We weld heavy frames with robots, and today a crane turns each one while the robot waits. We want a floor-standing lift-and-rotate welding positioner that lifts a fixture with its workpiece and turns it about a horizontal axis.

1. Volume: 100 a year.
2. Load: 1,000 kg including the fixture, its centre up to 300 mm ahead of the mounting face and 160 mm off the axis. Inertia about the axis up to 1,000 kg m².
3. Lift: axis 650 mm or less above the floor at its lowest, at least 900 mm of travel, full travel in 25 s.
4. Turn: one full turn each way; a loaded half turn in 4 s.
5. Duty: 100 full lifts and lowerings a day, 250 days a year, for ten years.
6. Fixtures: ours have a 116 mm centring spigot, 10 mm long, and M12 screws, eight each on circles of 170, 310, 450 and 562 mm.
7. Room: 1,100 mm deep, 1,200 mm wide, 2,700 mm high, lifting points included. Mass without load: 1,500 kg at most.
8. Floor: concrete with M16 anchors. After anchoring, it must level and shift at least 2 mm each way to suit the robot.
9. Control: both motions run from the robot's existing cabinet, 400 V three-phase, with motors of 6 kW together at most. Cables plug in at the back.
10. Welding return: 500 A at 60% duty, kept out of the bearings.
11. People load at the machine. At a loading halt the load must be held mechanically with power off. Whatever fails in the lift's drive, it may drop 60 mm at most.
12. Spatter and grinding dust all day. Guides and drives must be covered.
13. Either motor must be changeable without dismantling the lift or the turning unit.
14. Works cost: 30,000 euros at most.
15. We are a plate-working and machining shop. There is no money for dies or moulds, and we have no furnace for large weldments.

**Design reasoning**

## A tonne held out in front

I expect the moving carriage to weigh about 470 kg. The lift then carries (1,000 + 470) × 9.81 = 14.4 kN. The off-centre load asks 9,810 × 0.16 = 1,570 Nm of the rotary axis.

The mounting face stands 412 mm ahead of the column, so the load's centre is 712 mm ahead. The duty is 100 × 250 × 10 = 250,000 cycles up and down.

## Choosing what lifts

| Option | At the full load | Verdict |
|---|---|---|
| Ball screw, 10 mm lead | 14,400 × 0.01 / (2π × 0.9) = 25 Nm | Chosen |
| Rack, 80 mm pinion | 14,400 × 0.04 = 576 Nm | Needs a far larger reducer and brake |
| Counterweight | About 1,470 kg more to balance it | Breaks the 1,500 kg limit |

A 5 Nm servo with a 10:1 right-angle gearbox gives 5 × 10 × 0.92 × 2π × 0.9 / 0.01 = 26 kN. At 3,000 rpm the lift runs at 50 mm/s.

The 50 mm screw hangs from a thrust bearing at its top, so the load pulls on it and can't buckle it. One cycle takes 200 turns, so the duty is 50 million. The screw's life is (66/14.4)³ = 96 million turns and the thrust bearing's (72/14.4)³ = 125 million.

Four size 45 blocks stand 320 mm apart in height. The payload's overhang loads each with 9.81 × 0.634 / 0.32 / 2, about 10 kN, against a rating of 77 kN.

## A column that can be closed round its diaphragms

A rolled hollow section would save two seams, but nobody could weld diaphragms halfway up inside it. I use two bent channels of 10 mm plate, which make a box of 380 × 384 mm. The payload's 9.81 × 0.902 = 8.8 kNm bends the plain box by about 0.15 mm at the axis's highest position, windows and foot left out.

One pad, two strips joined by two cross bars, is welded to the front. The seats for rails, screw housings and safety ladder are then milled in one set-up, so weld distortion doesn't reach them.

The foot plate has 22 mm holes for its M16 bolts and shifts 3 mm each way on an anchored floor plate. Jack screws level it and push screws align it.

## Keeping the load up while people stand there

Brakes alone depend on everything between them and the load, so there are three guards:

- A safety nut runs 1 mm under the ball nut. A switch stops the lift as the carriage sinks on to it.
- A 46 Nm brake sits directly on the screw, which needs about 21 Nm to hold. It covers the gearbox and its keys.
- At each halt a sprung 32 mm bolt is shot toward a ladder with a 25 mm pitch. Loading halts lie on that pitch, with the bolt 0.5 mm over a rung.

From any other halt the load can fall 25 mm. A rigid ladder that stopped it in 2 mm would see 14.4 × 25/2 + 14.4 = 194 kN, and I estimate that a rung yields at 87 kN. The ladder therefore stands on a buffer preloaded to 20 kN. It stops the load in another 23 mm at about 40 kN: 14.4 × 48 = 690 J, and 30 kN mean × 23 mm = 690 J.

## Turning beside the axis

| Option | At the full load | Verdict |
|---|---|---|
| RV-125N reducer on the axis | 1,570 Nm against 1,225 Nm rated | Too small; a larger one of this kind also fills the centre, where the current leaves |
| The same reducer beside it, with pinion and slewing ring | About 670 Nm at the reducer | Chosen |

The cost aim also favours the smaller reducer and a catalogue ring. The ring carries the overhang. Module 5 gears with 41 and 99 teeth stand 350 mm apart.

A 12 Nm servo gives 12 × 81 × 0.8 × 99/41 × 0.97 = 1,800 Nm, and 4,400 Nm at its peak. Top speed is 2,500 / 195.6 = 12.8 rpm, or just under 77°/s. The reducer's main bearings set its size: at the peak the tooth force is 4,400 / 0.2475 / cos 20° = 18.9 kN, against 19.8 kN allowed.

## Current out, spatter off

The faceplate is live. Laminate rings part it from the slewing ring, and its screws pass through in laminate tubes to a steel clamp ring. Two 400 A brushes on a centre tube take the current away.

Spatter would burn a bellows, so the slide has a fixed sheet-steel cover. The saddle reaches round its rear edges to carry the head. Sheet covers also shield the gears and the rotary motor.

## Plate work for a hundred a year

Castings would need patterns and pressed covers dies. The volume and the cost aim both point to cut, bent and welded plate, machined only where parts meet.

| Pieces | Material | Process |
|---|---|---|
| Column, pad, foot, head | S235 | Laser or plasma, bend, weld; mill the seats |
| Slide, cross and drive plates | S355 | Laser or plasma, grind, machine |
| Cheeks, return plates | S355 | Saw, mill, drill |
| Nut bracket, bearing housings, arrest guide | C45 | Saw, mill, bore |
| Faceplate | C45 | Laser, grind, mill |
| Bearing cap, clamp ring, shims | S355 | Laser; grind cap and shims |
| Centre tube | S355 | Turn, drill |
| Ladder | Wear steel 450 HB | Laser, grind |
| Pinion | 42CrMo4 | Turn, hob, induction-harden, grind |
| Arrest bolt | 42CrMo4 | Turn, mill, harden, grind |
| Motor adapter | 6061-T6 | Turn, mill |
| Covers, chain tray | DC01 | Laser, bend or roll |
| Insulating rings, bushes | Phenolic laminate | Rout; saw from tube |

The main bought parts are the servos, reducers, slewing ring, rails, screw, bearings, screw brake, buffer, solenoid, brushes, cable chain and lubricator.

## Seven lines that follow the lift

Eight sockets sit in a panel on the column's back. Rotary power, encoder, arrest cable, earth, two welding returns and an oil feed leave the column's side. They climb a self-supporting chain, each in its own lane. A pump and a distributor with seven valves oil the blocks, nut, ring and teeth.

## Building it and getting back in

1. Weld the column, have it stress-relieved outside, then machine the pad.
2. Fit rails and ladder, then the screw as a finished unit.
3. Grind two shims so that the nut runs on the screw's line, bolt up the saddle and pin the bracket.
4. Hang the head on two dowels; its screws are reached through plugged holes in the front plate.
5. Fit the ring, slide the rotary drive into mesh, set the backlash and pin the drive plate.
6. Add faceplate, chain, motors and covers.

The lift motor leaves through a hatch in the column's back, and the rotary motor from under its own cover.

## Against the brief

| Target | Verdict |
|---|---|
| 100 a year | No dies or moulds needed; the shop's hours for two machines a week are still to be worked out |
| 1,000 kg, 300 mm ahead, 160 mm off axis | Drives met: 26 kN against 14.4, 1,800 Nm against 1,570; the slewing ring's tilting load to be confirmed, and the strength of saddle, head and their joints to be calculated |
| Axis height, travel, time | Met: 590 mm (limit 650), 1,000 mm (at least 900), about 20 s (limit 25) |
| Full turn each way; half turn in 4 s | Met: ±360°; about 3 s with 1,000 kg m², or 1,200 with the drive's own: 180/76.7 + 1,200 × 1.34/(4,400 − 1,570) = 2.9 s |
| Ten years' duty | Screw and thrust bearing met; guides, gears, ring and both reducers to be tested |
| Fixtures | Met: 116 H7 recess 12 mm deep, all four circles |
| Room | Met: 952 × 1,079 × 2,391 mm, within 1,100 × 1,200 × 2,700 |
| Mass | Met: about 1,300 kg, estimated, against 1,500 |
| Floor and alignment | Met: M16 anchors, 3 mm each way where 2 are asked, eight jack screws |
| Cabinet and supply | Power and plugs met: 4.6 kW of 6, rear sockets; whether the cabinet takes two more amplifiers must be checked |
| 500 A return | Met by rating: two 400 A brushes; laminate parts the bearings from the current; heating and insulation to be tested |
| Mechanical hold, 60 mm drop | Hold met at loading halts: 20 kN of preload against 14.4, and the rotary motor's brake holds 20 × 81 × 99/41 = 3,900 Nm against 1,570. Drop of 48 mm from any other halt, and about 30 mm in motion if a key or the gearbox fails, both estimates to be tested. Missed if the screw itself breaks in motion or in the half second after it, as the bolt is then drawn back |
| Spatter and dust | Covered; sealing to be tested |
| Motor change | Met: a 190 × 130 mm hatch for the 110 mm lift motor; the rotary motor comes out sideways, with the load off first, as its brake goes with it |
| 30,000 euros | Not costed; plate work, the smaller reducer and catalogue parts serve it. Quotes and shop hours must be added up before release |
| No large furnace | Met, at the price of outside stress relief |

Some weak spots stay open. The reducer's bearings have only 5% in hand at peak torque, and its ratings and the buffer's must be confirmed before ordering. If the bearings' rating proves lower, the peak torque must come down or the reducer grow. The 0.25 mm of backlash becomes 0.5 mm at a radius of 500 mm when the load's torque reverses; whether the welds allow that is a question for the buyer.

The bolt is drawn back while the lift moves, so the load then depends on the brakes, the safety nut and a sound screw, and the cell must be closed. I won't release the machine for series production until the carriage has a catch that works without the screw while the bolt is drawn back, and a test at full load has kept the drop within 60 mm. Its trip, its grip and its place are still to be worked out. If it brakes with 29 kN, twice the load, it must bite within 70 ms of the break: the carriage has then fallen 28 mm and stops in another 28 mm. The model still lacks this catch.

design.py (build123d, millimetres) builds the pieces and their assembly, and ends with product, the parts list, where each made piece names the folder of its shop programs. Its other words: bodies: what moves as one, the first standing still; joins: how the copies of a body hold; joints: a tree, each at 0 in the pose drawn; stops: copies that meet at the end of a range; loops: pins that close a linkage; couples: gears, screws, belts and cables; springs: their two ends; cables: drawn only; order: each copy with the way it comes from, and how far; show: about six seconds of the product at work; stands: false if it is held, hung or bolted down; mounted: what a wall, door or bench holds; bends: pressed aside as the other moves; carries: the load of its use; yearly: how many are made in a year; spec: the ratings, loads, sizes and flows of such a product; drives: what moves each axis; tools: tool points with their payload; unit: two parts of one bought reducer or screw. Part 1 of 4:

FILE: design.py
"""Lift-and-rotate welding positioner for 1,000 kg.

A servo in the column's foot lifts the saddle on a ball screw. The saddle reaches round the rear
edges of the slide cover and carries the head, where a second servo turns the faceplate through an
RV reducer, a pinion and a slewing ring. A safety nut, watched by a switch, and a second brake on
the screw stop a fall. At a halt a bolt drops into a ladder under the cover, which stands on a
buffer. x is ahead, from the column's front face; z is up.
"""

import math
from collections import namedtuple
from functools import cache

from build123d import *


# ---------------------------------------------------------------- holes and places

PITCH = {4: 0.7, 5: 0.8, 6: 1.0, 8: 1.25, 10: 1.5, 12: 1.75, 16: 2.0, 20: 2.5}  # ISO 261 coarse
CLEARANCE = {4: 4.5, 5: 5.5, 6: 6.6, 8: 9.0, 10: 11.0, 12: 13.5, 16: 17.5}  # ISO 273 medium
LEAD_IN, QUENCH_RADIUS = 0.5, 0.8
UP, DOWN = (Align.CENTER, Align.CENTER, Align.MIN), (Align.CENTER, Align.CENTER, Align.MAX)
Holes = namedtuple("Holes", "kind d at depth pitch")


def drilled(d, at):
    return Holes("drill", d, at, None, None)


def clear(thread, at):
    return drilled(CLEARANCE[thread], at)


def reamed(d, at, depth=None):
    return Holes("ream", d, at, depth, None)


def tapped(thread, at, depth=None, pitch=None):
    return Holes("tap", thread, at, depth, pitch or PITCH[thread])


def grid(xs, ys):
    return [(x, y) for x in xs for y in ys]


def both(size, centre=0):
    return [centre - size, centre + size]


def row(count, pitch, centre=0):
    return [centre + (k - (count - 1) / 2) * pitch for k in range(count)]


def polar(radius, angle):
    return (radius * math.cos(math.radians(angle)), radius * math.sin(math.radians(angle)))


def circle(diameter, count, start=0):
    return [polar(diameter / 2, start + 360 * k / count) for k in range(count)]


def shifted(points, dx, dy=0):
    return [(x + dx, y + dy) for x, y in points]


def up(x=0, y=0, z=0):
    return Location((x, y, z))


def down(x=0, y=0, z=0):
    return Location((x, y, z), (180, 0, 0))


def ahead(x=0, y=0, z=0):
    return Plane((x, y, z), x_dir=(0, 1, 0), z_dir=(1, 0, 0)).location


def behind(x=0, y=0, z=0):
    return Plane((x, y, z), x_dir=(0, -1, 0), z_dir=(-1, 0, 0)).location


def near(x=0, y=0, z=0):
    return Plane((x, y, z), x_dir=(1, 0, 0), z_dir=(0, -1, 0)).location


def far(x=0, y=0, z=0):
    return Plane((x, y, z), x_dir=(-1, 0, 0), z_dir=(0, 1, 0)).location


def on(face, points):
    return [face * Location(point) for point in points]


# ---------------------------------------------------------------- sizes: base and column

STROKE, AXIS_Z = 1000, 590  # lift travel, and the faceplate's axis at its lowest
COLUMN_DEPTH, COLUMN_WIDTH, COLUMN_TOP = 380, 384, 2308
COLUMN_T, COLUMN_BEND = 10, 12  # the corners are as tight as this plate bends
COLUMN_X, COLUMN_SIDE = -COLUMN_DEPTH / 2, COLUMN_WIDTH / 2
FLOOR_LENGTH, FLOOR_WIDTH, FLOOR_T, FLOOR_X, PLATE_CORNER = 778, 932, 25, -151, 30
ANCHOR_INSET = 39
ANCHORS = grid(both(FLOOR_LENGTH / 2 - ANCHOR_INSET, FLOOR_X), [*both(FLOOR_WIDTH / 2 - ANCHOR_INSET), *row(3, 194)]) + grid(both(93, COLUMN_X), both(FLOOR_WIDTH / 2 - ANCHOR_INSET))
FOOT_LENGTH, FOOT_WIDTH, FOOT_T = 556, 766, 25
FOOT_TOP = FLOOR_T + FOOT_T
FOOT_BOLT_X, JACK_Y, FOOT_BOLT_STEP = [-423, *both(55, COLUMN_X), 5], 294, 47
FOOT_BOLTS = grid(FOOT_BOLT_X, both(FOOT_BOLT_STEP, -JACK_Y) + both(FOOT_BOLT_STEP, JACK_Y))
JACKS = grid(FOOT_BOLT_X, both(JACK_Y))
FOOT_BOLT_HOLE = 22  # the push screws shift the column 3 each way
FOOT_EYES, EYE_THREAD, EYE_SHANK, EYE_RELIEF = grid([63], both(306)), 20, 30, 30
ADJUSTER_LENGTH, ADJUSTER_WIDTH, ADJUSTER_HEIGHT, ADJUSTER_PITCH = 62, 20, 30, 40
ADJUSTER_END, ADJUSTER_SIDE = 296, 414  # from the column's centre to the blocks
ADJUSTERS = [(x, y, 180 if y > 0 else 0) for x, y in grid(both(185, COLUMN_X), both(ADJUSTER_SIDE))] + [(x, y, 90 if x > 0 else 270) for x, y in grid(both(ADJUSTER_END, COLUMN_X), both(280))]
ADJUSTER_SCREWS = [(x + dx, y + dy) for x, y, turn in ADJUSTERS for dx, dy in circle(ADJUSTER_PITCH, 2, turn)]
TOP_T, TOP_PITCH = 25, 136
COLUMN_HEIGHT = COLUMN_TOP - TOP_T - FOOT_TOP
TOP_EYES = grid([TOP_PITCH], both(TOP_PITCH))
DIAPHRAGM_T, DIAPHRAGM_HOLE, DIAPHRAGM_CORNER, DIAPHRAGM_Z = 8, 180, 25, row(4, 440, 1230)
FIT_UP = 1  # play of a piece that is welded in between two others
RIB_T, GUSSET_X, GUSSET_HOLE, GUSSET_HOLE_AT, GUSSET_KNEE = 10, both(124, COLUMN_X), 62, (79, 122), 35
GUSSET_OUTLINE = [(0, 0), (186, 0), (186, 73), (76, 231), (0, 231)]
REAR_RIB_Y, REAR_RIB_OUTLINE = both(150), [(0, 0), (75, 0), (75, 190), (42, 850), (0, 895)]
SIDE_WINDOW, SIDE_WINDOW_AT, WINDOW_CORNER = 90, (-168, 125), 8
MOTOR_WINDOW, MOTOR_WINDOW_Z = (196, 150), 150
PANEL_WINDOW, PANEL_SIZE, PANEL_T, PANEL_Z = (190, 130), (250, 180), 5, 370
PANEL_SCREWS, PANEL_SOCKETS = grid(both(110), row(3, 70)), grid(row(4, 46), both(32))
M23_SOCKETS, WELDING_SOCKETS = [PANEL_SOCKETS[k] for k in (0, 2, 4, 5, 6, 7)], [PANEL_SOCKETS[k] for k in (1, 3)]
HATCH_VENT, HATCH_VENTS = (140, 6), grid([0], row(7, 16))  # the lift motor comes out through a hatch below the panel
EARTH_HOLES, EARTH_SHANK, EARTH_LUG, EARTH_STUD = grid(both(120), [110]), 10, 6, 18
CABLE_HOLE, CABLE_HOLE_Z, LINE_HOLE = 104, 455, 24
PUMP_X, PUMP_Z, PUMP_PLATE, PUMP_BODY, PUMP_SCREWS = -280, 560, (130, 250, 4), (110, 200, 100), grid(both(55), both(115))  # the oil pump on the far side

# ---------------------------------------------------------------- sizes: lift

PAD_WIDTH, PAD_T, PAD_TOP, RAIL_Y, RAIL_GROOVE, RAIL_GROOVE_DEPTH = 90, 20, 2293, 147, 46, 3
RAIL_X = PAD_T - RAIL_GROOVE_DEPTH
RAIL_WIDTH, RAIL_HEIGHT, RAIL_WAIST, RAIL_PITCH, RAIL_COUNT, RAIL_END, RAIL_SINK = 45, 38, 33, 105, 15, 22.5, 17  # ISO 12090 size 45
RAIL_LENGTH, RAIL_Z, RAIL_GROOVE_X = (RAIL_COUNT - 1) * RAIL_PITCH + 2 * RAIL_END, AXIS_Z + STROKE / 2, (RAIL_GROOVE - RAIL_WIDTH) / 2
RAIL_HOLES, RAIL_GROOVE_LENGTH, RAIL_GROOVE_CORNER = grid([0], row(RAIL_COUNT, RAIL_PITCH)), RAIL_LENGTH + 20, 6
BLOCK_WIDTH, BLOCK_HEIGHT, BLOCK_GAP, BLOCK_LENGTH, BLOCK_BODY, BLOCK_THREAD = 86, 70, 9.5, 139, 97, 17
BLOCK_HOLES, BLOCKS = grid(both(30), both(30)), grid(both(RAIL_Y), both(160))
SLIDE_WIDTH, SLIDE_HEIGHT, SLIDE_T, SEAT_WIDTH, SEAT_DEPTH = 448, 460, 39.5, 88, 2  # 40 mm plate, ground on both faces
SEAT_Y = [-RAIL_Y + (SEAT_WIDTH - BLOCK_WIDTH) / 2, RAIL_Y]  # the near blocks lie against a shoulder
SLIDE_X = RAIL_X + BLOCK_HEIGHT - SEAT_DEPTH
SLIDE_FRONT = SLIDE_X + SLIDE_T
SLIDE_SCREWS = [point for y, z in BLOCKS for point in shifted(BLOCK_HOLES, y, z)]
SCREW_X, SCREW_D, SCREW_LEAD = 78, 50, 10
SCREW_WAY, SCREW_WAY_DEPTH = 63, SCREW_X + SCREW_D / 2 + 2 - SLIDE_X  # the screw runs in a channel in the slide plate's back
NUT_D, NUT_LENGTH, NUT_FLANGE, NUT_FLATS, NUT_FLANGE_T = 75, 93, 110, 85, 16  # DIN 69051 size 50 x 10
NUT_HOLES = [polar(93 / 2, side + step) for side in (90, 270) for step in row(4, 30)]
SAFETY_NUT_D, SAFETY_NUT_LENGTH, SAFETY_GAP, SAFETY_PIN, SAFETY_PINS = 70, 50, 1, 6, circle(61, 2, 90)  # runs free under the ball nut, which sinks on to it if it loses its balls
SAFETY_TOP = -NUT_FLANGE_T - SAFETY_GAP
FLAG_REACH, FLAG_WIDTH, FLAG_T, FLAG_GAP = 70, 20, 8, 1.5  # a switch under the safety nut's flag drops out when the carriage has sunk 0.5 on the screw
SENSOR_THREAD, SENSOR_IN, SENSOR_OUT = 8, 33, 20  # M8 x 1 inductive switches: their lengths each side of the lock nut's face
UNION_THREAD, UNION_SHANK, UNION_HEIGHT, BLOCK_PORT_Z = 8, 6, 15, 53  # M8 x 1 lubricant ports
BRACKET_WIDTH, BRACKET_DEPTH, BRACKET_HEIGHT, BRACKET_BOSS, BRACKET_X = 196, 110, 80, 114, 14
BRACKET_Z, BRACKET_SCREW_Y, BRACKET_SCREW_Z = AXIS_Z - BRACKET_HEIGHT / 2, both(84), both(22)
BRACKET_SCREWS, BRACKET_DOWELS, BRACKET_DOWEL_X = grid(BRACKET_SCREW_Y, BRACKET_SCREW_Z), grid(BRACKET_SCREW_Y, [0]), SLIDE_X + 15  # two dowels take a downward push
BRACKET_REBATE_X, BRACKET_REBATE_Y = SCREW_X - NUT_FLATS / 2, -16  # passes the arrest's ladder
NUT_SWITCH_Z = BRACKET_Z + SAFETY_TOP - SAFETY_NUT_LENGTH - FLAG_GAP - SENSOR_IN
SWITCH_BRACKET, SWITCH_BRACKET_SCREWS = (50, 20, 25), grid(both(16), [0])
SWITCH_BRACKET_Z = NUT_SWITCH_Z + SWITCH_BRACKET[1] / 2
SHIM_WIDTH, SHIM_T = 28, 2.5  # ground to the measured gap between the ears and the slide plate, so that the nut runs on the screw's line
EAR_X = SLIDE_X - SHIM_T
NUT_WINDOW, NUT_WINDOW_CORNER = (136, 160), 9
NUT_WINDOW_Z = (BRACKET_HEIGHT - NUT_WINDOW[1]) / 2
BUFFER_D, BUFFER_HEIGHT, BUFFER_STUD, OVERTRAVEL, BUFFERS = 40, 30, 23, 12, grid([19], both(62))
HOUSING_WIDTH, HOUSING_DEPTH, HOUSING_HEIGHT, HOUSING_X = 200, 117, 80, 15
# ZKLN 4090: (72 / 14.4)^3 = 125 million turns at full load, against the ball screw's 96. It stands proud, so the cap clamps it.
THRUST_BORE, THRUST_WIDTH, THRUST_PROUD, LOCK_NUT_D, LOCK_NUT_T = 40, 46, 0.1, 62, 22
HOUSING_BORE, HOUSING_BORE_DEPTH, HOUSING_THROAT = 90, THRUST_WIDTH - THRUST_PROUD, 76
HOUSING_BOLTS, HOUSING_CAP_SCREWS = grid(both(84), both(26)), circle(116, 4, 45)
HOUSING_REACH = SLIDE_HEIGHT / 2 + OVERTRAVEL + BUFFER_HEIGHT + HOUSING_HEIGHT
UPPER_HOUSING_Z, LOWER_HOUSING_Z = AXIS_Z + STROKE + HOUSING_REACH, AXIS_Z - HOUSING_REACH  # their outer faces
HOUSING_SEAT, HOUSING_LEDGE = (HOUSING_WIDTH + 20, HOUSING_HEIGHT + 0.05), 10  # each housing lies between two ledges, which take its load up and down
HOUSING_SEAT_Z = both((UPPER_HOUSING_Z - LOWER_HOUSING_Z - HOUSING_HEIGHT) / 2, RAIL_Z)
CAP_REAR, CAP_HALF, CAP_T, CAP_SINK = 57, 76, 24.5, (18, 11)  # 25 mm plate, ground on both faces
THRUST_Z, BRAKE_Z = UPPER_HOUSING_Z - HOUSING_BORE_DEPTH, UPPER_HOUSING_Z + THRUST_PROUD + CAP_T
BRAKE_D, BRAKE_HEIGHT, BRAKE_SINK, BRAKE_SCREWS, BRAKE_DISC, BRAKE_HUB = 148, 64, 6, circle(132, 3), 114, 44
ENCODER_D, ENCODER_HEIGHT, ENCODER_HUB, BRAKE_CABLE_Y, BRAKE_CABLE_Z = 70, 36, 32, 82, 2090
LOCK_THREAD_TOP, BRAKE_KEY_Z, SCREW_TOP = BRAKE_Z - 0.5, BRAKE_Z + 26, BRAKE_Z + 90
STEADY_BORE, STEADY_WIDTH, STEADY_PRESS, STEADY_Z = 40, 23, 0.02, LOWER_HOUSING_Z + 8  # 6308 on an m5 seat; it floats in its housing
CIRCLIP_GROOVE, CIRCLIP_T = 37.5, 1.75  # DIN 471
DRIVE_END_D, DRIVE_END_Z, SCREW_KEY_Z = 25, LOWER_HOUSING_Z - 53, LOWER_HOUSING_Z - 26
GEARBOX_RATIO, GEARBOX_D, GEARBOX_HEIGHT, GEARBOX_FLANGE, GEARBOX_FLANGE_T, GEARBOX_DROP, GEARBOX_REACH = 10, 84, 135, 110, 12, 85, 125
GEARBOX_SPIGOT = STEADY_Z - LOWER_HOUSING_Z - SAFETY_GAP  # the steady bearing lands on it if the screw's upper end lets go
LIFT_MOTOR_AT = (SCREW_X - GEARBOX_REACH, 0, LOWER_HOUSING_Z - GEARBOX_DROP)
SWITCH_SIZE, SWITCH_Y, SWITCH_SINK, SWITCH_HOLES = (26, 40, 12), 72, 5, grid(both(8), [8])
SWITCH_EYE, SWITCH_TRIP = 13, 4  # the nut bracket covers the eye 4 past the stroke; the brake stops it 5 further on, short of the buffers
SWITCH_Z = both(STROKE / 2 + BRACKET_HEIGHT / 2 + SWITCH_TRIP + SWITCH_EYE, RAIL_Z)
SWITCH_CABLE_Z = both((SWITCH_Z[1] - SWITCH_Z[0]) / 2 + 40, RAIL_Z)

# ---------------------------------------------------------------- sizes: covers of the slide

SHEET_T, SHEET_BEND = 2, 2
SHEET_ROUND = SHEET_T + SHEET_BEND
COVER_FRONT, COVER_REAR, COVER_SIDE, COVER_TOP, COVER_FLANGE = 168, 23, 231, 2257, 24
COVER_SCREWS = grid([157], row(5, 109.5)) + grid([76], both(219))
COVER_CORNER_GAP, COVER_LAP = 1, 25
RIVET_NUT_D, RIVET_NUT_LENGTH, RIVET_NUT_THREAD, RIVET_NUT_HEAD = 6, 10, 4.5, 0.5  # M4, reduced head
CAP_Z, SKIRT_GROW = COVER_TOP + RIVET_NUT_HEAD, RIVET_NUT_HEAD + SHEET_T  # cap and lower housing lie on the nuts' heads
CAP_FLANGE_WIDTH, CAP_FLANGE_TOP, CAP_SLOT, CAP_SCREW_Z, CAP_SCREW_PITCH = 392, 2289, (6.6, 20), 2276, 30
CAP_SCREW_Y = row(3, CAP_SCREW_PITCH, -RAIL_Y) + row(3, CAP_SCREW_PITCH, RAIL_Y)
SKIRT_BASE_T, SKIRT_BASE_RIM, SKIRT_TOP = 8, 20, 300  # the lower housing
SKIRT_SCREW_X, SKIRT_SCREW_Z = both(11, 145), SKIRT_TOP - COVER_LAP / 2  # their nuts pass the saddle when the cover is lifted out
SKIRT_BASE_SCREWS, SKIRT_BASE_EAR = grid(both(12, 62), both(245)), (48, 24)
COVER_FOOT = SKIRT_TOP - COVER_LAP
LEDGE_SIZE, LEDGE_X = (60, 20, 5), 80  # the slide cover stands on two ledges in the lower housing
COLLAR_TOP, COLLAR_SIDE, COLLAR_GAP, COLLAR_LIP, COLLAR_APRON_END, COLLAR_APRON_Z = 888, 247, 2.5, (304, 18), 140, 756
COLLAR_SCREW_Z, COLLAR_WINDOW, COLLAR_WINDOW_AT = 877 - AXIS_Z, (18, 56), (8, 846)
COLLAR_SCREWS, CROSS_SPARE_HOLES = grid(row(3, 142), [COLLAR_SCREW_Z]), grid(both(171), [COLLAR_SCREW_Z])

# ---------------------------------------------------------------- sizes: saddle and head

GROUND_T = 19.5  # 20 mm plate, ground on both faces
CHEEK_T, CHEEK_REAR, CHEEK_HEIGHT, CHEEK_Z = 25, -7, 380, 560
RETURN_Y, LABYRINTH, CHEEK_ROOT = 197, 15, 3
CHEEK_Y = RETURN_Y + CHEEK_T + LABYRINTH
CHEEK_SIDE, CHEEK_FOOT_X = CHEEK_Y + CHEEK_T, CHEEK_REAR + CHEEK_T
CHEEK_FOOT = CHEEK_SIDE - RETURN_Y  # each cheek is one L, whose foot is screwed through a return plate to the slide plate
CHEEK_SCREW_Z = row(5, 80)
RETURN_SCREWS = shifted(grid(both(RETURN_Y + CHEEK_T / 2), CHEEK_SCREW_Z), 0, CHEEK_Z - AXIS_Z)
CROSS_FRONT, CROSS_SIDE, CROSS_TOP, CROSS_BOTTOM = 192, 188, 294, -279
CROSS_X = CROSS_FRONT - GROUND_T
CROSS_SCREWS = shifted(grid(both(CHEEK_Y + CHEEK_T / 2), CHEEK_SCREW_Z), 0, CHEEK_Z - AXIS_Z)
BACK_T, BACK_Y, BACK_HALF = 17, (-226, 165), 276  # 20 mm plate, faced after welding
HEAD_SCREWS, HEAD_DOWELS = grid(row(4, 104, -18), both(258)) + grid([138], both(172)), grid([138], both(86))
ACCESS_HOLE, ACCESS_PLUG = 14, 10  # a straight key reaches each head screw through the front plate; flush plugs close the holes
FRONT_FACE, FRONT_T, FRONT_HALF, FRONT_NEAR = 335, 30, 272, -613
FRONT_FAR_CORNERS, FRONT_ROUND, FRONT_CORNER = [(197, FRONT_HALF), (282, 100)], 90, 8
BOX_X = (CROSS_FRONT + BACK_T, FRONT_FACE - FRONT_T)
FAR_WALL_Y, FAR_WALL_T, DECK_T, DECK_TOP = 96, 20, 12, 231
DECK_OUTLINE = [(BOX_X[1], FAR_WALL_Y), (BOX_X[0], FAR_WALL_Y), (BOX_X[0], -268), (173, -268), (173, -325), (251, -594), (BOX_X[1], -594)]
DECK_HOLE_AT, DECK_EARTH_AT = (280, -250), (235, -318)
BOX_MIDDLE = sum(BOX_X) / 2
WALL_HOLE, WALL_HOLE_AT, WALL_LINE_AT = 54, (BOX_MIDDLE, 150), (DECK_HOLE_AT[0], 100)  # in line through both walls: nothing is connected inside the box
RECESS_END, RECESS_HALF, RECESS_CORNER, RECESS_DEPTH = -215, 233, 20, 3  # milled after welding, deep enough to clean up on a pulled wing
DRIVE_WINDOW, DRIVE_SLIDE, CENTRE_HOLE = 244, 38, 90  # the drive slides out of mesh before it is drawn forward
DRIVE_T, DRIVE_Y, DRIVE_HALF, DRIVE_CORNER = 14.5, (-588, -246), 231, 10  # 15 mm plate, ground on both faces
DRIVE_X = FRONT_FACE - RECESS_DEPTH
DRIVE_FACE = DRIVE_X + DRIVE_T
DRIVE_SCREWS, DRIVE_DOWELS, DRIVE_JACKS = grid(row(4, 93, -414.5), both(213)), grid(both(93, -414.5), both(213)), grid([-368], both(187))
DOWEL_D, DOWEL_LENGTH, DOWEL_PRESS, DOWEL_SLIP = 12, 32, 0.018, 12.05  # m6 in H7, with retaining compound; the head slips over its two

# ---------------------------------------------------------------- sizes: arrest

ARREST_Y, ARREST_Z, ARREST_STROKE = -62, AXIS_Z + 160, 12  # the bolt's axis, between the screw and the near rail
BOLT_D, BOLT_LENGTH, BOLT_PLAY, BOLT_FLAT, BOLT_FLAT_LENGTH, BOLT_LAND = 32, 64, 0.08, 10, 18, 3
BOLT_NOSE_WIDTH, BOLT_NOSE_LENGTH, BOLT_BITE, RAMP = 24, 12, 9.5, 45  # by its ramp a rising carriage pushes the bolt back
BOLT_SLOT_WIDTH, BOLT_SLOT_DEPTH, BOLT_ROOT, BOLT_SLOT_AT, PLUNGER_STUD = 6.2, 4, 1, 25, 10
BOLT_SLOT_TRAVEL = ARREST_STROKE + 2  # the slot's ends stay clear of the guide pin
BOLT_HEAD_D, BOLT_HEAD_T, BOLT_HEAD_BEVEL = 37, 4, 2  # the head ends the stroke, on the guide's seat and on the solenoid's face; its lands are narrow, so grease doesn't hold it
BOLT_SHANK, BOLT_RELIEF = BOLT_LENGTH - BOLT_HEAD_T, (2.5, 0.3, 15)  # undercut DIN 509 E: width, depth and run-out angle
BOLT_NOTCH, BOLT_NOTCH_DEPTH, BOLT_POCKET, BOLT_POCKET_DEPTH = (25, 34), 3, 26, 26
# The ladder's buffer is preloaded to 20 kN, 1.4 times the load, and gives 50 kN at the end of its stroke.
ABSORBER_D, ABSORBER_BODY, ABSORBER_ROD, ABSORBER_HEAD, ABSORBER_STROKE, ABSORBER_STUD, ABSORBER_X = 45, 130, 20, (32, 10), 35, 15, 26
ABSORBER_BORE, ABSORBER_FLOOR, ABSORBER_PISTON, ABSORBER_NECK, ABSORBER_FLATS, ABSORBER_ROOM = 30, 10, (26, 10), 15, 41, 50
ABSORBER_Z, ABSORBER_HEIGHT = LOWER_HOUSING_Z + HOUSING_HEIGHT, ABSORBER_BODY + ABSORBER_STROKE + ABSORBER_HEAD[1]
# The ladder stands on the buffer, and slides on a seat that is milled with the rails' grooves. 12 mm plate, ground on both faces; a rung yields at 87 kN.
LADDER_X, LADDER_T, LADDER_WIDTH, LADDER_FOOT, LADDER_TOP, LADDER_PLAY = HOUSING_X, 11.5, 58, ABSORBER_Z + ABSORBER_HEIGHT, 1800, 0.5
LADDER_PITCH, LADDER_WINDOW, LADDER_CORNER, RUNG_GAP = 25, (28, 15), 2, 0.5  # at a halt on the pitch the bolt stands this far over a rung
LADDER_WINDOWS = grid([0], row(STROKE // LADDER_PITCH + 1, LADDER_PITCH, ARREST_Z + STROKE / 2 - BOLT_FLAT - RUNG_GAP + LADDER_WINDOW[1] / 2))
SHOULDER_D, SHOULDER_LENGTH, SHOULDER_HEAD, SHOULDER_THREAD, SHOULDER_NECK = 8, LADDER_T + LADDER_PLAY, (13, 5.5), 11, (4.6, 2.6)  # ISO 7379, M6
LADDER_SCREWS = grid(both((LADDER_WIDTH + SHOULDER_D) / 2 + LADDER_PLAY, ARREST_Y), row(7, 205, 1130))
LADDER_PAD_Y, LADDER_PAD_FOOT = -19, LADDER_FOOT + 4
LADDER_SEAT_Y, LADDER_SEAT_Z = (-105, LADDER_PAD_Y + 8), (LADDER_PAD_FOOT - 10, LADDER_TOP + 1)  # its end keeps the ladder from rising
BOLT_X = LADDER_X + LADDER_T - BOLT_BITE
GUIDE_WIDTH, GUIDE_HEIGHT, GUIDE_LENGTH = 50, 100, SLIDE_X - LADDER_X - LADDER_T - 2
GUIDE_SPIGOT, GUIDE_SPIGOT_HEIGHT, GUIDE_PLAY, GUIDE_SCREWS = 48, 7, 0.02, grid(both(13), both(38))  # its spigot carries the load into the slide plate
GUIDE_SEAT_D, GUIDE_SEAT_DEPTH = BOLT_HEAD_D + 2, SLIDE_X + GUIDE_SPIGOT_HEIGHT - BOLT_X - BOLT_SHANK  # air and grease pass round the bolt's head
GUIDE_PIN_X, GUIDE_NIPPLE_X = BOLT_X + BOLT_SLOT_AT + ARREST_STROKE / 2, 55
GUIDE_SWITCH_X = [BOLT_X + BOLT_FLAT_LENGTH + 1.5, BOLT_X + BOLT_NOTCH[1] + ARREST_STROKE - 1.5]  # one switches at the flat's end when the bolt is home, one at the notch when it is right back
SOLENOID_X, SOLENOID_LENGTH, SOLENOID_FLANGE, SOLENOID_SCREWS = SLIDE_X + GUIDE_SPIGOT_HEIGHT + 1, 66, (84, 6), grid(both(34), [0])  # it is centred in the same bore as the guide
SPRING_X, PLUNGER_D, PLUNGER_END = BOLT_X + BOLT_LENGTH - BOLT_POCKET_DEPTH, 20, 12
SPRING_D, SPRING_WIRE, SPRING_COILS, SPRING_FREE, SPRING_FITTED = 24, 1.6, 5, 60, SOLENOID_X - SPRING_X  # 26 N shot, 40 N drawn back
PLUNGER_SHOULDER = SPRING_X - SLIDE_FRONT
ARREST_AT, ARREST_LINE_AT, HOLD_UP_AT = (ARREST_Y, ARREST_Z - AXIS_Z), (ARREST_Y, 74), (62, 145)  # on the slide plate
HOLD_UP_SIZE, HOLD_UP_FLOOR, HOLD_UP_SCREWS, HOLD_UP_GLAND = (70, 100, 32), 4, [(-27, 42), (27, -42)], (15, 12, 11)  # the gland: diameter, length, height over the plate

# ---------------------------------------------------------------- sizes: rotary drive

MODULE, RING_TEETH, PINION_TEETH, TOOTH_WIDTH, TOOTH_X = 5, 99, 41, 29, 349
BACKLASH = 0.25  # half comes off each gear; it is set with feelers where the high spots of both gears meet, and then the drive plate is pinned
PINION_Y = -MODULE * (RING_TEETH + PINION_TEETH) / 2
PINION_SPIGOT, PINION_SPIGOT_HEIGHT, PINION_PLAY, PINION_SCREWS, PINION_SINK = 62, 5, 0.02, circle(132, 12), (156, 11)
RING_BORE, RING_RACE, RING_OUTER, RING_HEIGHT, RING_SEAT, RING_SINK = 310, 398, 470, 50, RECESS_DEPTH, 13
RING_X, RING_BOLTS, RING_PLAY = FRONT_FACE - RING_SEAT, circle(348, 16, 11.25), 0.06
RING_ROOM = 240  # radius that is kept clear for the clamp ring
OIL_HOLES = [polar(radius, 22.5) for radius in (188, MODULE * RING_TEETH / 2)]  # to the raceway and to the teeth, on the open far side
# RV-125N. At the axis's peak torque the overhung pinion puts 18.9 kN and 2,800 Nm on its main bearings, which take 19.8 kN and 3,430 Nm.
RV_RATIO, RV_FLANGE, RV_FLANGE_T, RV_SPIGOT, RV_CARRIER, RV_LENGTH = 81, 221, 15, 186, 160, 80
RV_BOLTS, RV_OUTPUT = circle(204, 16, 11.25), TOOTH_X - DRIVE_X
RV_TAIL, RV_SEAT = RV_LENGTH - RV_OUTPUT, RV_SPIGOT + 0.15  # the drive plate's seat may have play, as the mesh is set afterwards
ADAPTER_LENGTH, ADAPTER_SEAT, ADAPTER_BATH, ADAPTER_FLOOR, ADAPTER_THROAT, ADAPTER_PLUG_Z = 82, 21, 170, 26, 50, 40
SEAL_BORE, SEAL_D, SEAL_WIDTH, SEAL_PRESS, SEAL_LEAD_IN = 40, 62, 7, 0.3, (36.5, 5)  # DIN 3760
BONDED_SEAL = (6.7, 11, 1)  # keeps the grease from the draw bolt's hole
O_CORD, O_DEPTH, O_WIDTH, MOTOR_O_RING, PINION_O_RING, CASE_O_RING, CASE_O_RING_Z = 3, 2.4, 4, 118, 72, 181, -25
ADAPTER_X = DRIVE_X - RV_FLANGE_T - ADAPTER_LENGTH
Servo = namedtuple("Servo", "size spigot bolts shaft shaft_length stator brake encoder")
LIFT_SERVO, TURN_SERVO = Servo(110, 95, circle(130, 4, 45), 19, 40, 165, 55, 40), Servo(130, 110, circle(145, 4, 45), 22, 45, 195, 60, 40)
SERVO_FLANGE_T, SERVO_SPIGOT, SERVO_JOURNAL, SERVO_SOCKET = 14, 4, 25, 22
PLUG_THREAD, PLUG_DEPTH, PLUG_LENGTH = 23, 12, 52  # M23 x 1 connectors
MOTOR_KEY, SCREW_KEY = (6, 6, 32, 3.5), (8, 7, 40, 4)  # DIN 6885 A: width, height, length, depth in the shaft
BRUSH_SIZE, BRUSH_BOX, BRUSH_FOOT, BRUSH_PITCH, BRUSH_SCREW_Z = (25, 32), (33, 40, 70), (34, 78, 8), 35, both(31)  # they run on the centre tube, and draw out of the far wall
BRUSH_X, BRUSH_WINDOW, BRUSH_LUG = row(2, BRUSH_PITCH, BOX_MIDDLE), (74, 46), (9, 52)  # the window stands 3 clear of the live holders all round

# ---------------------------------------------------------------- sizes: faceplate and the covers of the head

FACE_D, FACE_FRONT, FACE_RECESS, FACE_RECESS_DEPTH, FACE_BORE = 600, 412, 116, 12, 76
FACE_X, INSULATOR_T = FACE_FRONT - GROUND_T, 3
FACE_THREADS = [point for diameter in (170, 310, 450, 562) for point in circle(diameter, 8)]  # the insulator closes those on 450, which take 17 of thread
FACE_RINGS, FACE_RING_WIDTH, FACE_RING_DEPTH = (250, 382, 506), 1.5, 0.5
FACE_SCREW_CIRCLE, FACE_SINK, FACE_DOWEL_D, FACE_DOWEL_LENGTH, FACE_DOWEL_PRESS = 440, (18, 11), 10, 30, 0.015
FACE_SCREWS, FACE_DOWELS = circle(FACE_SCREW_CIRCLE, 16, 11.25), circle(FACE_SCREW_CIRCLE, 2, 67.5)
# The faceplate's screws are live: they pass through the slewing ring in bushes, to a clamp ring behind it. Their force goes flatwise through two broad insulators
FACE_GROOVE, FACE_GROOVE_DEPTH, INSULATOR_PLAY = (384, 474), 2, 0.25  # the faceplate is dialled in within this play before its screws are tightened
INSULATOR_D, INSULATOR_BORE, INSULATOR_SPIGOT = FACE_GROOVE[1] - INSULATOR_PLAY, 389, 3  # the front one pilots the faceplate on the ring
CLAMP_BORE, CLAMP_D, CLAMP_T, REAR_INSULATOR_BORE = 408, 468, 10, 402
BUSH_D, BUSH_HOLE, BUSH_BORE, BUSH_LENGTH = 14, 14.2, 10.5, 48
ZERO_RADIUS, ZERO_ANGLE, ZERO_PIN, ZERO_SLOT = 268, -11.25, 8, (16, 6)  # to master the axis, a pin goes through the front plate into a slot in the faceplate's back
TUBE_BORE, TUBE_D, TUBE_FLANGE, TUBE_FLANGE_T, TUBE_LENGTH, TUBE_SPIGOT, TUBE_PLAY, TUBE_SCREWS = 68, 78, 108, 6, 172, 7, 0.1, circle(94, 4)
TUBE_LEAD_IN = 1
GUARD_RADIUS, GUARD_HEIGHT, GUARD_ANGLE = 256, 53, 290
LUG_SIZE, LUG_SLOT, LUG_RADIUS, LUG_ANGLES = (20, 18), (10, 5.5), 268, (0, 120, 240)
GEAR_COVER_END, GEAR_COVER_HALF, GEAR_COVER_OPEN, GEAR_COVER_DEPTH, GEAR_COVER_ROUND = -473, 155, -212, 34, 35
GEAR_TABS, GEAR_TAB, GEAR_END_TAB, GEAR_SLOT = grid(both(66, -334), both(167)), (40, 24), (36, 42), (24, 6)
GEAR_END_SCREW, GEAR_TAB_CORNER = (-495, 0), 5
LIP_RADIUS, LIP_HEIGHT, LIP_ANGLE = GUARD_RADIUS + SHEET_T + 1, 8, 72  # keeps fingers from the mesh behind the faceplate
HOOD_SIDE, HOOD_REAR, HOOD_INNER, HOOD_BEVEL, HOOD_HALF = -560, -110, -211, 115, 181
HOOD_NOTCH, HOOD_RETURN, HOOD_FLANGE, HOOD_HOLE, HOOD_HOLE_AT = (-12, -277), 40, 27, 76, (153, -360)
HOOD_SLOT = (150, 190)  # the cables leave the hole by it when the cover is pulled off
HOOD_TAB_Y, HOOD_SCREWS, HOOD_TAB_SCREWS = (-530, -300), grid([-575], row(3, 130)), grid(both(70, -415), both(197))

# ---------------------------------------------------------------- sizes: cable chain

CHAIN_Y, CHAIN_WIDTH, CHAIN_HEIGHT, CHAIN_RADIUS, CHAIN_PITCH, CHAIN_LINKS = -360, 115, 50, 155, 82, 28
CHAIN_X, CHAIN_FIXED_Z, CHAIN_MOVING_Z, CHAIN_END = -179, 590, 936, 62
CHAIN_WALL, CHAIN_LID, CHAIN_EYE, CHAIN_PIN, CHAIN_BEND, CHAIN_BACK_BEND = 8, 3, 40, 16, 33, 0.4  # the links butt when straight, so the moving leg stands
CHAIN_END_WALL, CHAIN_END_HOLES = 8, grid(both(40), both(10, -42))
CHAIN_CATCH, CHAIN_CATCHES, CHAIN_POCKET, CHAIN_POCKET_Z = 6, grid(both(17), [CHAIN_PITCH - 29]), (38, 4), (25, 55)  # the lids' catches, and a pocket in each end bracket's side
LANES = {"oil": (-44, 4), "earth": (-36, 7), "encoder": (-27, 8), "power": (-14.5, 13), "return 1": (4, 16), "return 2": (23, 16), "arrest": (38, 8)}  # place and diameter
TRAY_T, TRAY_X, TRAY_SIDE, TRAY_FLANGE, TRAY_LIP, TRAY_Z = 2.5, -206, -430, -146, -163, (515, 2218)
TRAY_MIDDLE = sum(TRAY_Z) / 2
TRAY_SCREWS = grid([-155], [z for half in both(425.5, TRAY_MIDDLE) for z in row(5, 193.5, half)])
TRAY_LIP_HOLES = grid(both(13, -183), [z for half in both(425.5, TRAY_MIDDLE) for z in both(375, half)])
TRAY_TIE_HOLES = grid([-301], both(9, 2185))
STAND_WIDTH, STAND_T, STAND_Z = 154, 8, (824, 938)
STAND_SCREWS = grid(row(3, 61.5, CHAIN_Y), both(10, 842 - AXIS_Z))
STAND_SPARE_HOLES = grid(row(3, 61.5, CHAIN_Y), [-262])
SHELF_WIDTH, SHELF_HEIGHT, SHELF_T, SHELF_HOLE_AT = 126, 63, 5, (250, -335)
UPRIGHT_FRONT, UPRIGHT_T, UPRIGHT_Z, UPRIGHT_CLIP_HOLES = 205, 10, (874, 1066), grid(row(3, 35, CHAIN_Y), [950])
CHAIN_FRONT = CHAIN_X + 2 * CHAIN_RADIUS + CHAIN_HEIGHT / 2
CHAIN_SPACER = (100, 40, UPRIGHT_FRONT - UPRIGHT_T - CHAIN_FRONT)
CHAIN_SPACER_Z = CHAIN_MOVING_Z - 42
OILER_Z, OILER_SCREWS, OILER_PITCH, OILER_DEPTH, OILER_DROP = 1040, grid(both(45), [0]), 11, 14, 55

# ---------------------------------------------------------------- hole tables, each on its piece's upper face

FLOOR_HOLES = [clear(16, ANCHORS), tapped(16, FOOT_BOLTS), tapped(10, ADJUSTER_SCREWS)]
FOOT_HOLES = [drilled(FOOT_BOLT_HOLE, FOOT_BOLTS), tapped(16, JACKS), tapped(EYE_THREAD, FOOT_EYES), tapped(6, SKIRT_BASE_SCREWS)]
TOP_HOLES = [tapped(EYE_THREAD, grid(row(3, TOP_PITCH), both(TOP_PITCH))), tapped(6, grid(both(39), both(39, -TOP_PITCH) + both(39, TOP_PITCH)))]
ADJUSTER_HOLES, ADJUSTER_PUSH = [clear(10, circle(ADJUSTER_PITCH, 2))], [tapped(12, [(0, ADJUSTER_HEIGHT / 2)])]
PAD_RAIL_HOLES = [tapped(12, [point for y in both(RAIL_Y) for point in shifted(RAIL_HOLES, y, RAIL_Z)])]
PAD_CAP_HOLES = [tapped(6, grid(CAP_SCREW_Y, [CAP_SCREW_Z]), 12)]
PAD_CLAMP_HOLES = [drilled(9, grid(both(181), row(4, 500, RAIL_Z)))]  # to lift and clamp it
PAD_HOUSING_HOLES = [tapped(12, [point for z in HOUSING_SEAT_Z for point in shifted(HOUSING_BOLTS, 0, z)])]
PAD_LADDER_HOLES = [tapped(6, LADDER_SCREWS)]
HOUSING_CAP_HOLES = [tapped(10, HOUSING_CAP_SCREWS, 20)]
HOUSING_BUFFER_HOLES = [tapped(8, BUFFERS, BUFFER_STUD + 2), tapped(10, [(ABSORBER_X - SCREW_X, ARREST_Y)], ABSORBER_STUD + 3)]  # the last is used on the lower housing
HOUSING_BOLT_HOLES = [clear(12, HOUSING_BOLTS)]
CAP_HOLES = [clear(10, HOUSING_CAP_SCREWS), tapped(6, BRAKE_SCREWS, 15)]
BRACKET_NUT_HOLES, BRACKET_EAR_HOLES = [tapped(10, NUT_HOLES, 22)], [tapped(12, BRACKET_SCREWS, 24)]
BRACKET_DOWEL_HOLES, SLIDE_DOWEL_HOLES = [reamed(DOWEL_D, BRACKET_DOWELS, 18)], [reamed(DOWEL_D, BRACKET_DOWELS)]  # through both at once, when the nut runs on the screw's line
SLIDE_HOLES = [clear(10, SLIDE_SCREWS), clear(12, BRACKET_SCREWS + RETURN_SCREWS + shifted(GUIDE_SCREWS, *ARREST_AT)), drilled(LINE_HOLE, [ARREST_LINE_AT])]
SLIDE_FRONT_HOLES = [tapped(6, shifted(SOLENOID_SCREWS, *ARREST_AT) + shifted(SWITCH_BRACKET_SCREWS, 0, SWITCH_BRACKET_Z - AXIS_Z), 12), tapped(5, shifted(HOLD_UP_SCREWS, *HOLD_UP_AT), 10)]
SWITCH_BRACKET_HOLES, NUT_SWITCH_HOLE = [clear(6, SWITCH_BRACKET_SCREWS)], [tapped(SENSOR_THREAD, [(0, 0)], pitch=1)]
RETURN_HOLES, CHEEK_HOLES = [clear(12, grid(CHEEK_SCREW_Z, [0]))], [tapped(12, grid(CHEEK_SCREW_Z, [0]), 24)]
CHEEK_FOOT_HOLES = [tapped(12, grid(CHEEK_SCREW_Z, [CHEEK_FOOT - CHEEK_T]))]
CHEEK_CLAMP_HOLES = [drilled(9, grid([CHEEK_REAR + CHEEK_T / 2], [*both(105), *both(135)]))]  # hold it on the mill's table
GUIDE_PIN, GUIDE_NIPPLE, *GUIDE_SWITCHES = ((0, x - SLIDE_X) for x in (GUIDE_PIN_X, GUIDE_NIPPLE_X, *GUIDE_SWITCH_X))
GUIDE_HOLES, GUIDE_PIN_HOLE = [tapped(12, GUIDE_SCREWS, 24)], [tapped(6, [GUIDE_PIN])]
GUIDE_NIPPLE_HOLE, GUIDE_SWITCH_HOLES = [tapped(6, [GUIDE_NIPPLE])], [tapped(SENSOR_THREAD, GUIDE_SWITCHES, pitch=1)]
PLUNGER_HOLE = [tapped(8, [(0, 0)], PLUNGER_STUD + 2)]
CROSS_HOLES = [clear(12, CROSS_SCREWS), tapped(12, HEAD_SCREWS), reamed(DOWEL_D, HEAD_DOWELS), tapped(5, COLLAR_SCREWS + CROSS_SPARE_HOLES, 12)]
BACK_HOLES = [clear(12, HEAD_SCREWS), reamed(DOWEL_SLIP, HEAD_DOWELS)]
LUG_SCREWS, BRUSH_SCREWS = [polar(LUG_RADIUS, angle) for angle in LUG_ANGLES], grid(BRUSH_X, BRUSH_SCREW_Z)
WALL_HOLES, FAR_WALL_HOLES = [drilled(WALL_HOLE, [WALL_HOLE_AT]), drilled(LINE_HOLE, [WALL_LINE_AT])], [tapped(6, BRUSH_SCREWS)]
FRONT_HOLES = [tapped(6, STAND_SCREWS + STAND_SPARE_HOLES), tapped(5, LUG_SCREWS, 12), tapped(UNION_THREAD, OIL_HOLES, pitch=1), reamed(ZERO_PIN, [polar(ZERO_RADIUS, ZERO_ANGLE)])]
FRONT_ACCESS_HOLES = [drilled(ACCESS_HOLE, HEAD_SCREWS)]
FRONT_RECESS_HOLES = [tapped(12, DRIVE_SCREWS), tapped(6, HOOD_SCREWS + HOOD_TAB_SCREWS)]
DRIVE_DOWEL_HOLES = [reamed(DOWEL_D, DRIVE_DOWELS)]  # through drive plate and front plate at once, on the machine, when the mesh is set
FRONT_SEAT_HOLES = [tapped(12, RING_BOLTS)]
DRIVE_HOLES = [clear(12, DRIVE_SCREWS), tapped(10, DRIVE_JACKS), tapped(10, shifted(RV_BOLTS, PINION_Y)), tapped(5, [*GEAR_TABS, GEAR_END_SCREW])]
DECK_HOLES = [tapped(8, [DECK_EARTH_AT])]
ADAPTER_HOLES = [clear(10, RV_BOLTS), tapped(8, TURN_SERVO.bolts, 18)]
ADAPTER_PLUG_HOLE = [tapped(10, [(0, ADAPTER_PLUG_Z)], pitch=1)]
PINION_HOLES = [clear(10, PINION_SCREWS)]

FACE_HOLES = [tapped(12, FACE_THREADS), clear(10, FACE_SCREWS), reamed(FACE_DOWEL_D, FACE_DOWELS)]
FACE_RECESS_HOLES, TUBE_HOLES = [tapped(5, TUBE_SCREWS)], [clear(5, TUBE_SCREWS)]
INSULATOR_HOLES, CLAMP_HOLES = [drilled(BUSH_HOLE, FACE_SCREWS + FACE_DOWELS)], [tapped(10, FACE_SCREWS)]
PANEL_HOLES = [clear(6, PANEL_SCREWS), tapped(25, M23_SOCKETS, pitch=1.5), tapped(32, WELDING_SOCKETS, pitch=1.5)]
SKIRT_BASE_HOLES, STAND_HOLES = [clear(6, SKIRT_BASE_SCREWS)], [clear(6, shifted(STAND_SCREWS, 0, AXIS_Z))]
UPRIGHT_HOLES = [tapped(5, shifted(OILER_SCREWS, CHAIN_Y, OILER_Z)), tapped(4, UPRIGHT_CLIP_HOLES)]
CHAIN_SPACER_HOLES = [tapped(6, shifted(CHAIN_END_HOLES, 0, CHAIN_MOVING_Z - CHAIN_SPACER_Z), 14)]
COVER_TOP_HOLES, COVER_SIDE_HOLES = [drilled(RIVET_NUT_D, COVER_SCREWS)], [drilled(RIVET_NUT_D, grid(SKIRT_SCREW_X, [SKIRT_SCREW_Z]))]
COLLAR_HOLES = [clear(5, COLLAR_SCREWS)]
COLUMN_SIDE_HOLES = [tapped(6, TRAY_SCREWS)]
COLUMN_LINES, OIL_FEED_Z = [*grid([SWITCH_Y], SWITCH_CABLE_Z), (BRAKE_CABLE_Y, BRAKE_CABLE_Z)], CABLE_HOLE_Z + LANES["oil"][0]
COLUMN_SWITCH_HOLES = [tapped(4, [(SWITCH_Y + u, z + way * v) for z, way in zip(SWITCH_Z, (-1, 1)) for u, v in SWITCH_HOLES]), drilled(LINE_HOLE, COLUMN_LINES)]
COLUMN_PUMP_HOLES = [tapped(6, shifted(PUMP_SCREWS, -PUMP_X, PUMP_Z)), drilled(LINE_HOLE, [(-CHAIN_X, OIL_FEED_Z)])]
COLUMN_BACK_HOLES = [tapped(6, PANEL_SCREWS + shifted(PANEL_SCREWS, 0, MOTOR_WINDOW_Z - PANEL_Z)), tapped(8, EARTH_HOLES)]

# the faces on which holes lie that don't run along a piece's z
ADJUSTER_FACE = near(y=-ADJUSTER_WIDTH / 2)
HOUSING_FACE = ahead(x=HOUSING_X + HOUSING_DEPTH - SCREW_X, z=-HOUSING_HEIGHT / 2)
BRACKET_FACE = ahead(x=EAR_X - SCREW_X, z=BRACKET_HEIGHT / 2)
CHEEK_FACE, CHEEK_BACK, RETURN_FACE = ahead(x=CROSS_X, z=CHEEK_T / 2), behind(x=CHEEK_REAR, z=CHEEK_T / 2), ahead(x=SLIDE_X)
GUIDE_FACE, GUIDE_TOP, GUIDE_BOTTOM = ahead(x=GUIDE_WIDTH / 2), far(y=GUIDE_HEIGHT / 2), near(y=-GUIDE_HEIGHT / 2)
NUT_SWITCH_FACE = near(y=-SWITCH_BRACKET[1] / 2, z=SWITCH_BRACKET[2] / 2)
PLUG_FACES = [near(y=-RV_FLANGE / 2), far(y=RV_FLANGE / 2)]
COLUMN_BACK, HATCH = (behind(x=-COLUMN_DEPTH, z=z) for z in (PANEL_Z, MOTOR_WINDOW_Z))
BLOCK_PORT, NUT_PORT = far(y=BLOCK_LENGTH / 2, z=BLOCK_PORT_Z), ahead(x=NUT_FLATS / 2, z=-NUT_FLANGE_T / 2)


def back_holes(side):
    return [holes._replace(at=[(u, v) for u, v in holes.at if u * side < 0]) for holes in COLUMN_BACK_HOLES]


def bore(table, face, through):
    """Cuts a table's holes down from a face. A blind thread's core runs three pitches on."""
    for holes in table:
        with Locations(*on(face, holes.at)):
            Cylinder(holes.d / 2, holes.depth or through, align=DOWN, mode=Mode.SUBTRACT)
            if holes.depth and holes.pitch:
                Cylinder((holes.d - holes.pitch) / 2, holes.depth + 3 * holes.pitch, align=DOWN, mode=Mode.SUBTRACT)


def recess(diameter, depth, face, lead_in=LEAD_IN):
    """A round seat below a face, with its lead-in."""
    with Locations(face):
        Cylinder(diameter / 2, depth, align=DOWN, mode=Mode.SUBTRACT)
        if lead_in:
            Cone(diameter / 2, diameter / 2 + lead_in, lead_in, align=DOWN, mode=Mode.SUBTRACT)


def span(xs, ys, zs, mode=Mode.ADD):
    """A block between two values on each axis."""
    with Locations((sum(xs) / 2, sum(ys) / 2, sum(zs) / 2)):
        Box(abs(xs[1] - xs[0]), abs(ys[1] - ys[0]), abs(zs[1] - zs[0]), mode=mode)


def barrel(diameter, z0, z1, mode=Mode.ADD):
    with Locations((0, 0, min(z0, z1))):
        Cylinder(diameter / 2, abs(z1 - z0), align=UP, mode=mode)


def outline(points, rounds=()):
    """A polygon, with (corner's index, radius) for each corner that is rounded."""
    with BuildSketch() as shape:
        with BuildLine():
            Polyline(*points, close=True)
        make_face()
        for index, radius in rounds:
            fillet(shape.vertices().sort_by_distance((*points[index], 0))[0], radius)
    face = shape.face()
    return face if face.normal_at().Z > 0 else -face


def folded(points, t=SHEET_T, radius=SHEET_BEND):
    """The section of a bent sheet: one surface runs through the points, the metal lies to its left."""
    ways = [(Vector(b) - Vector(a)).normalized() for a, b in zip(points, points[1:])]
    lefts = [Vector(-way.Y, way.X) for way in ways]
    mitres = [lefts[0], *((a + b) / (1 + a.dot(b)) for a, b in zip(lefts, lefts[1:])), lefts[-1]]
    other = [tuple(Vector(point) + mitre * t)[:2] for point, mitre in zip(points, mitres)]
    rounds = []
    for k, (a, b) in enumerate(zip(ways, ways[1:]), 1):
        turns_left = a.cross(b).Z > 0
        rounds += [(k, radius + t * turns_left), (-k - 1, radius + t * (not turns_left))]
    return outline([*points, *other[::-1]], rounds)


def gear(teeth):
    """Involute spur teeth, 20 degrees, with a tooth on +x."""
    pitch_r, pressure = MODULE * teeth / 2, math.radians(20)
    involute = lambda angle: math.tan(angle) - angle
    base, root = pitch_r * math.cos(pressure), pitch_r - 1.25 * MODULE
    half = lambda r: math.degrees((math.pi * MODULE - BACKLASH) / (4 * pitch_r) + involute(pressure) - involute(math.acos(base / r)))
    flank = [(r, half(r)) for r in (pitch_r + MODULE * k for k in (-0.95, -0.1, 1))]
    side = [(root + rise * MODULE, flank[0][1] + math.degrees(run * MODULE / root)) for rise, run in ((0, 0.3), (0.09, 0.11))] + flank  # the root's fillet comes first
    with BuildSketch() as wheel:
        with BuildLine():
            for k in range(teeth):
                middle, step = 360 * k / teeth, 360 / teeth
                rising, falling = ([polar(r, middle + way * angle) for r, angle in side] for way in (-1, 1))
                for points in (rising, falling):
                    ThreePointArc(*points[:3])
                    ThreePointArc(*points[2:])
                ThreePointArc(rising[-1], polar(side[-1][0], middle), falling[-1])
                Line(falling[0], polar(root, middle + step - side[0][1]))
        make_face()
    return wheel.sketch


# ---------------------------------------------------------------- base and column


def make_floor_plate():
    with BuildPart() as plate:
        with BuildSketch():
            with Locations((FLOOR_X, 0)):
                RectangleRounded(FLOOR_LENGTH, FLOOR_WIDTH, PLATE_CORNER)
            with Locations(*FOOT_EYES):  # room for the eyebolts' shanks
                Circle(EYE_RELIEF / 2, mode=Mode.SUBTRACT)
        extrude(amount=FLOOR_T)
        bore(FLOOR_HOLES, up(z=FLOOR_T), FLOOR_T)
    return plate.part


def make_foot_plate():
    with BuildPart() as plate:
        with BuildSketch():
            with Locations((COLUMN_X, 0)):
                RectangleRounded(FOOT_LENGTH, FOOT_WIDTH, PLATE_CORNER)
        extrude(amount=FOOT_T)
        bore(FOOT_HOLES, up(z=FOOT_T), FOOT_T)
    return plate.part


@cache
def make_adjusting_block():
    with BuildPart() as block:
        Box(ADJUSTER_LENGTH, ADJUSTER_WIDTH, ADJUSTER_HEIGHT, align=UP)
        bore(ADJUSTER_HOLES, up(z=ADJUSTER_HEIGHT), ADJUSTER_HEIGHT)
        bore(ADJUSTER_PUSH, ADJUSTER_FACE, ADJUSTER_WIDTH)
    return block.part


def column_half(side):
    """One of two channels, which are butt-welded along the middle of the column's front and back."""
    corners = [(0, 0), (0, side * COLUMN_SIDE), (-COLUMN_DEPTH, side * COLUMN_SIDE), (-COLUMN_DEPTH, 0)][::side]
    with BuildPart() as half:
        extrude(up(z=FOOT_TOP) * folded(corners, COLUMN_T, COLUMN_BEND), COLUMN_HEIGHT)
        for face, size in ((ahead(z=MOTOR_WINDOW_Z), MOTOR_WINDOW), (COLUMN_BACK, PANEL_WINDOW), (HATCH, PANEL_WINDOW)):
            with BuildSketch(Plane(face)):
                RectangleRounded(*size, WINDOW_CORNER)
            extrude(amount=-COLUMN_T, mode=Mode.SUBTRACT)
        bore(back_holes(side), COLUMN_BACK, COLUMN_T)
    return half.part


def make_near_column_half():
    with BuildPart() as half:
        add(column_half(-1))
        with BuildSketch(Plane(near(y=-COLUMN_SIDE))):
            with Locations(SIDE_WINDOW_AT):
                RectangleRounded(SIDE_WINDOW, SIDE_WINDOW, WINDOW_CORNER)
            with Locations((CHAIN_X, CABLE_HOLE_Z)):
                Circle(CABLE_HOLE / 2)
        extrude(amount=-COLUMN_T, mode=Mode.SUBTRACT)
        bore(COLUMN_SIDE_HOLES, near(y=-COLUMN_SIDE), COLUMN_T)
    return half.part


def make_far_column_half():
    with BuildPart() as half:
        add(column_half(1))
        bore(COLUMN_SWITCH_HOLES, ahead(), COLUMN_T)
        bore(COLUMN_PUMP_HOLES, far(y=COLUMN_SIDE), COLUMN_T)
    return half.part


@cache
def make_diaphragm():
    with BuildPart() as plate:
        with BuildSketch() as shape:
            Rectangle(COLUMN_DEPTH - 2 * COLUMN_T - FIT_UP, COLUMN_WIDTH - 2 * COLUMN_T)
            chamfer(shape.vertices(), DIAPHRAGM_CORNER)
            Circle(DIAPHRAGM_HOLE / 2, mode=Mode.SUBTRACT)
        extrude(amount=DIAPHRAGM_T)
    return plate.part


def make_top_plate():
    with BuildPart() as plate:
        with BuildSketch():
            RectangleRounded(COLUMN_DEPTH, COLUMN_WIDTH, COLUMN_BEND + COLUMN_T)
        extrude(amount=TOP_T)
        bore(TOP_HOLES, up(z=TOP_T), TOP_T)
    return plate.part


@cache
def make_gusset():
    with BuildPart() as gusset:
        extrude(outline(GUSSET_OUTLINE, [(3, GUSSET_KNEE), (2, GUSSET_KNEE)]), RIB_T / 2, both=True)
        with Locations(GUSSET_HOLE_AT):
            Cylinder(GUSSET_HOLE / 2, RIB_T, mode=Mode.SUBTRACT)
    return gusset.part


@cache
def make_rear_rib():
    with BuildPart() as rib:
        extrude(outline(REAR_RIB_OUTLINE), RIB_T / 2, both=True)
    return rib.part


def make_rail_pad():
    """Two strips and two cross bars in one plate, so that the seats of both rails, both housings and the ladder are milled from one zero."""
    with BuildPart() as pad:
        with BuildSketch() as shape:
            with Locations(*grid(both(RAIL_Y), [(FOOT_TOP + PAD_TOP) / 2])):
                Rectangle(PAD_WIDTH, PAD_TOP - FOOT_TOP)
            with Locations(*grid([0], HOUSING_SEAT_Z)):
                Rectangle(2 * RAIL_Y, HOUSING_HEIGHT + 2 * HOUSING_LEDGE)
            with Locations((-RAIL_Y, LADDER_PAD_FOOT)):  # the near strip is wider under the ladder
                Rectangle(LADDER_PAD_Y + RAIL_Y, HOUSING_SEAT_Z[1] - LADDER_PAD_FOOT, align=Align.MIN)
            with Locations((ARREST_Y, ABSORBER_Z - 1)):  # room for the ladder's buffer
                Rectangle(ABSORBER_ROOM, 2 * HOUSING_LEDGE, align=(Align.CENTER, Align.MIN), mode=Mode.SUBTRACT)
            fillet(shape.vertices().filter_by_position(Axis.Y, FOOT_TOP + 1, PAD_TOP - 1), 3)
        extrude(amount=PAD_T)
        with BuildSketch(Plane.XY.offset(PAD_T)):  # each rail lies against one flank
            with Locations(*grid(both(RAIL_Y, RAIL_GROOVE_X), [RAIL_Z])):
                RectangleRounded(RAIL_GROOVE, RAIL_GROOVE_LENGTH, RAIL_GROOVE_CORNER)
        extrude(amount=-RAIL_GROOVE_DEPTH, mode=Mode.SUBTRACT)
        with BuildSketch(Plane.XY.offset(HOUSING_X)):
            with Locations(*grid([0], HOUSING_SEAT_Z)):
                RectangleRounded(*HOUSING_SEAT, RAIL_GROOVE_CORNER)
        extrude(amount=PAD_T, mode=Mode.SUBTRACT)
        with BuildSketch(Plane.XY.offset(LADDER_X)):
            with Locations((LADDER_SEAT_Y[0], LADDER_SEAT_Z[0])):
                RectangleRounded(LADDER_SEAT_Y[1] - LADDER_SEAT_Y[0], LADDER_SEAT_Z[1] - LADDER_SEAT_Z[0], RAIL_GROOVE_CORNER, align=Align.MIN)
        extrude(amount=PAD_T, mode=Mode.SUBTRACT)
        bore(PAD_RAIL_HOLES, up(z=RAIL_X), RAIL_X)
        bore(PAD_LADDER_HOLES, up(z=LADDER_X), LADDER_X)
        bore(PAD_HOUSING_HOLES, up(z=HOUSING_X), HOUSING_X)
        bore(PAD_CAP_HOLES + PAD_CLAMP_HOLES, up(z=PAD_T), PAD_T)
    return pad.part


def make_socket_panel():
    with BuildPart() as panel:
        with BuildSketch():
            RectangleRounded(*PANEL_SIZE, WINDOW_CORNER)
        extrude(amount=PANEL_T)
        bore(PANEL_HOLES, up(z=PANEL_T), PANEL_T)
    return panel.part
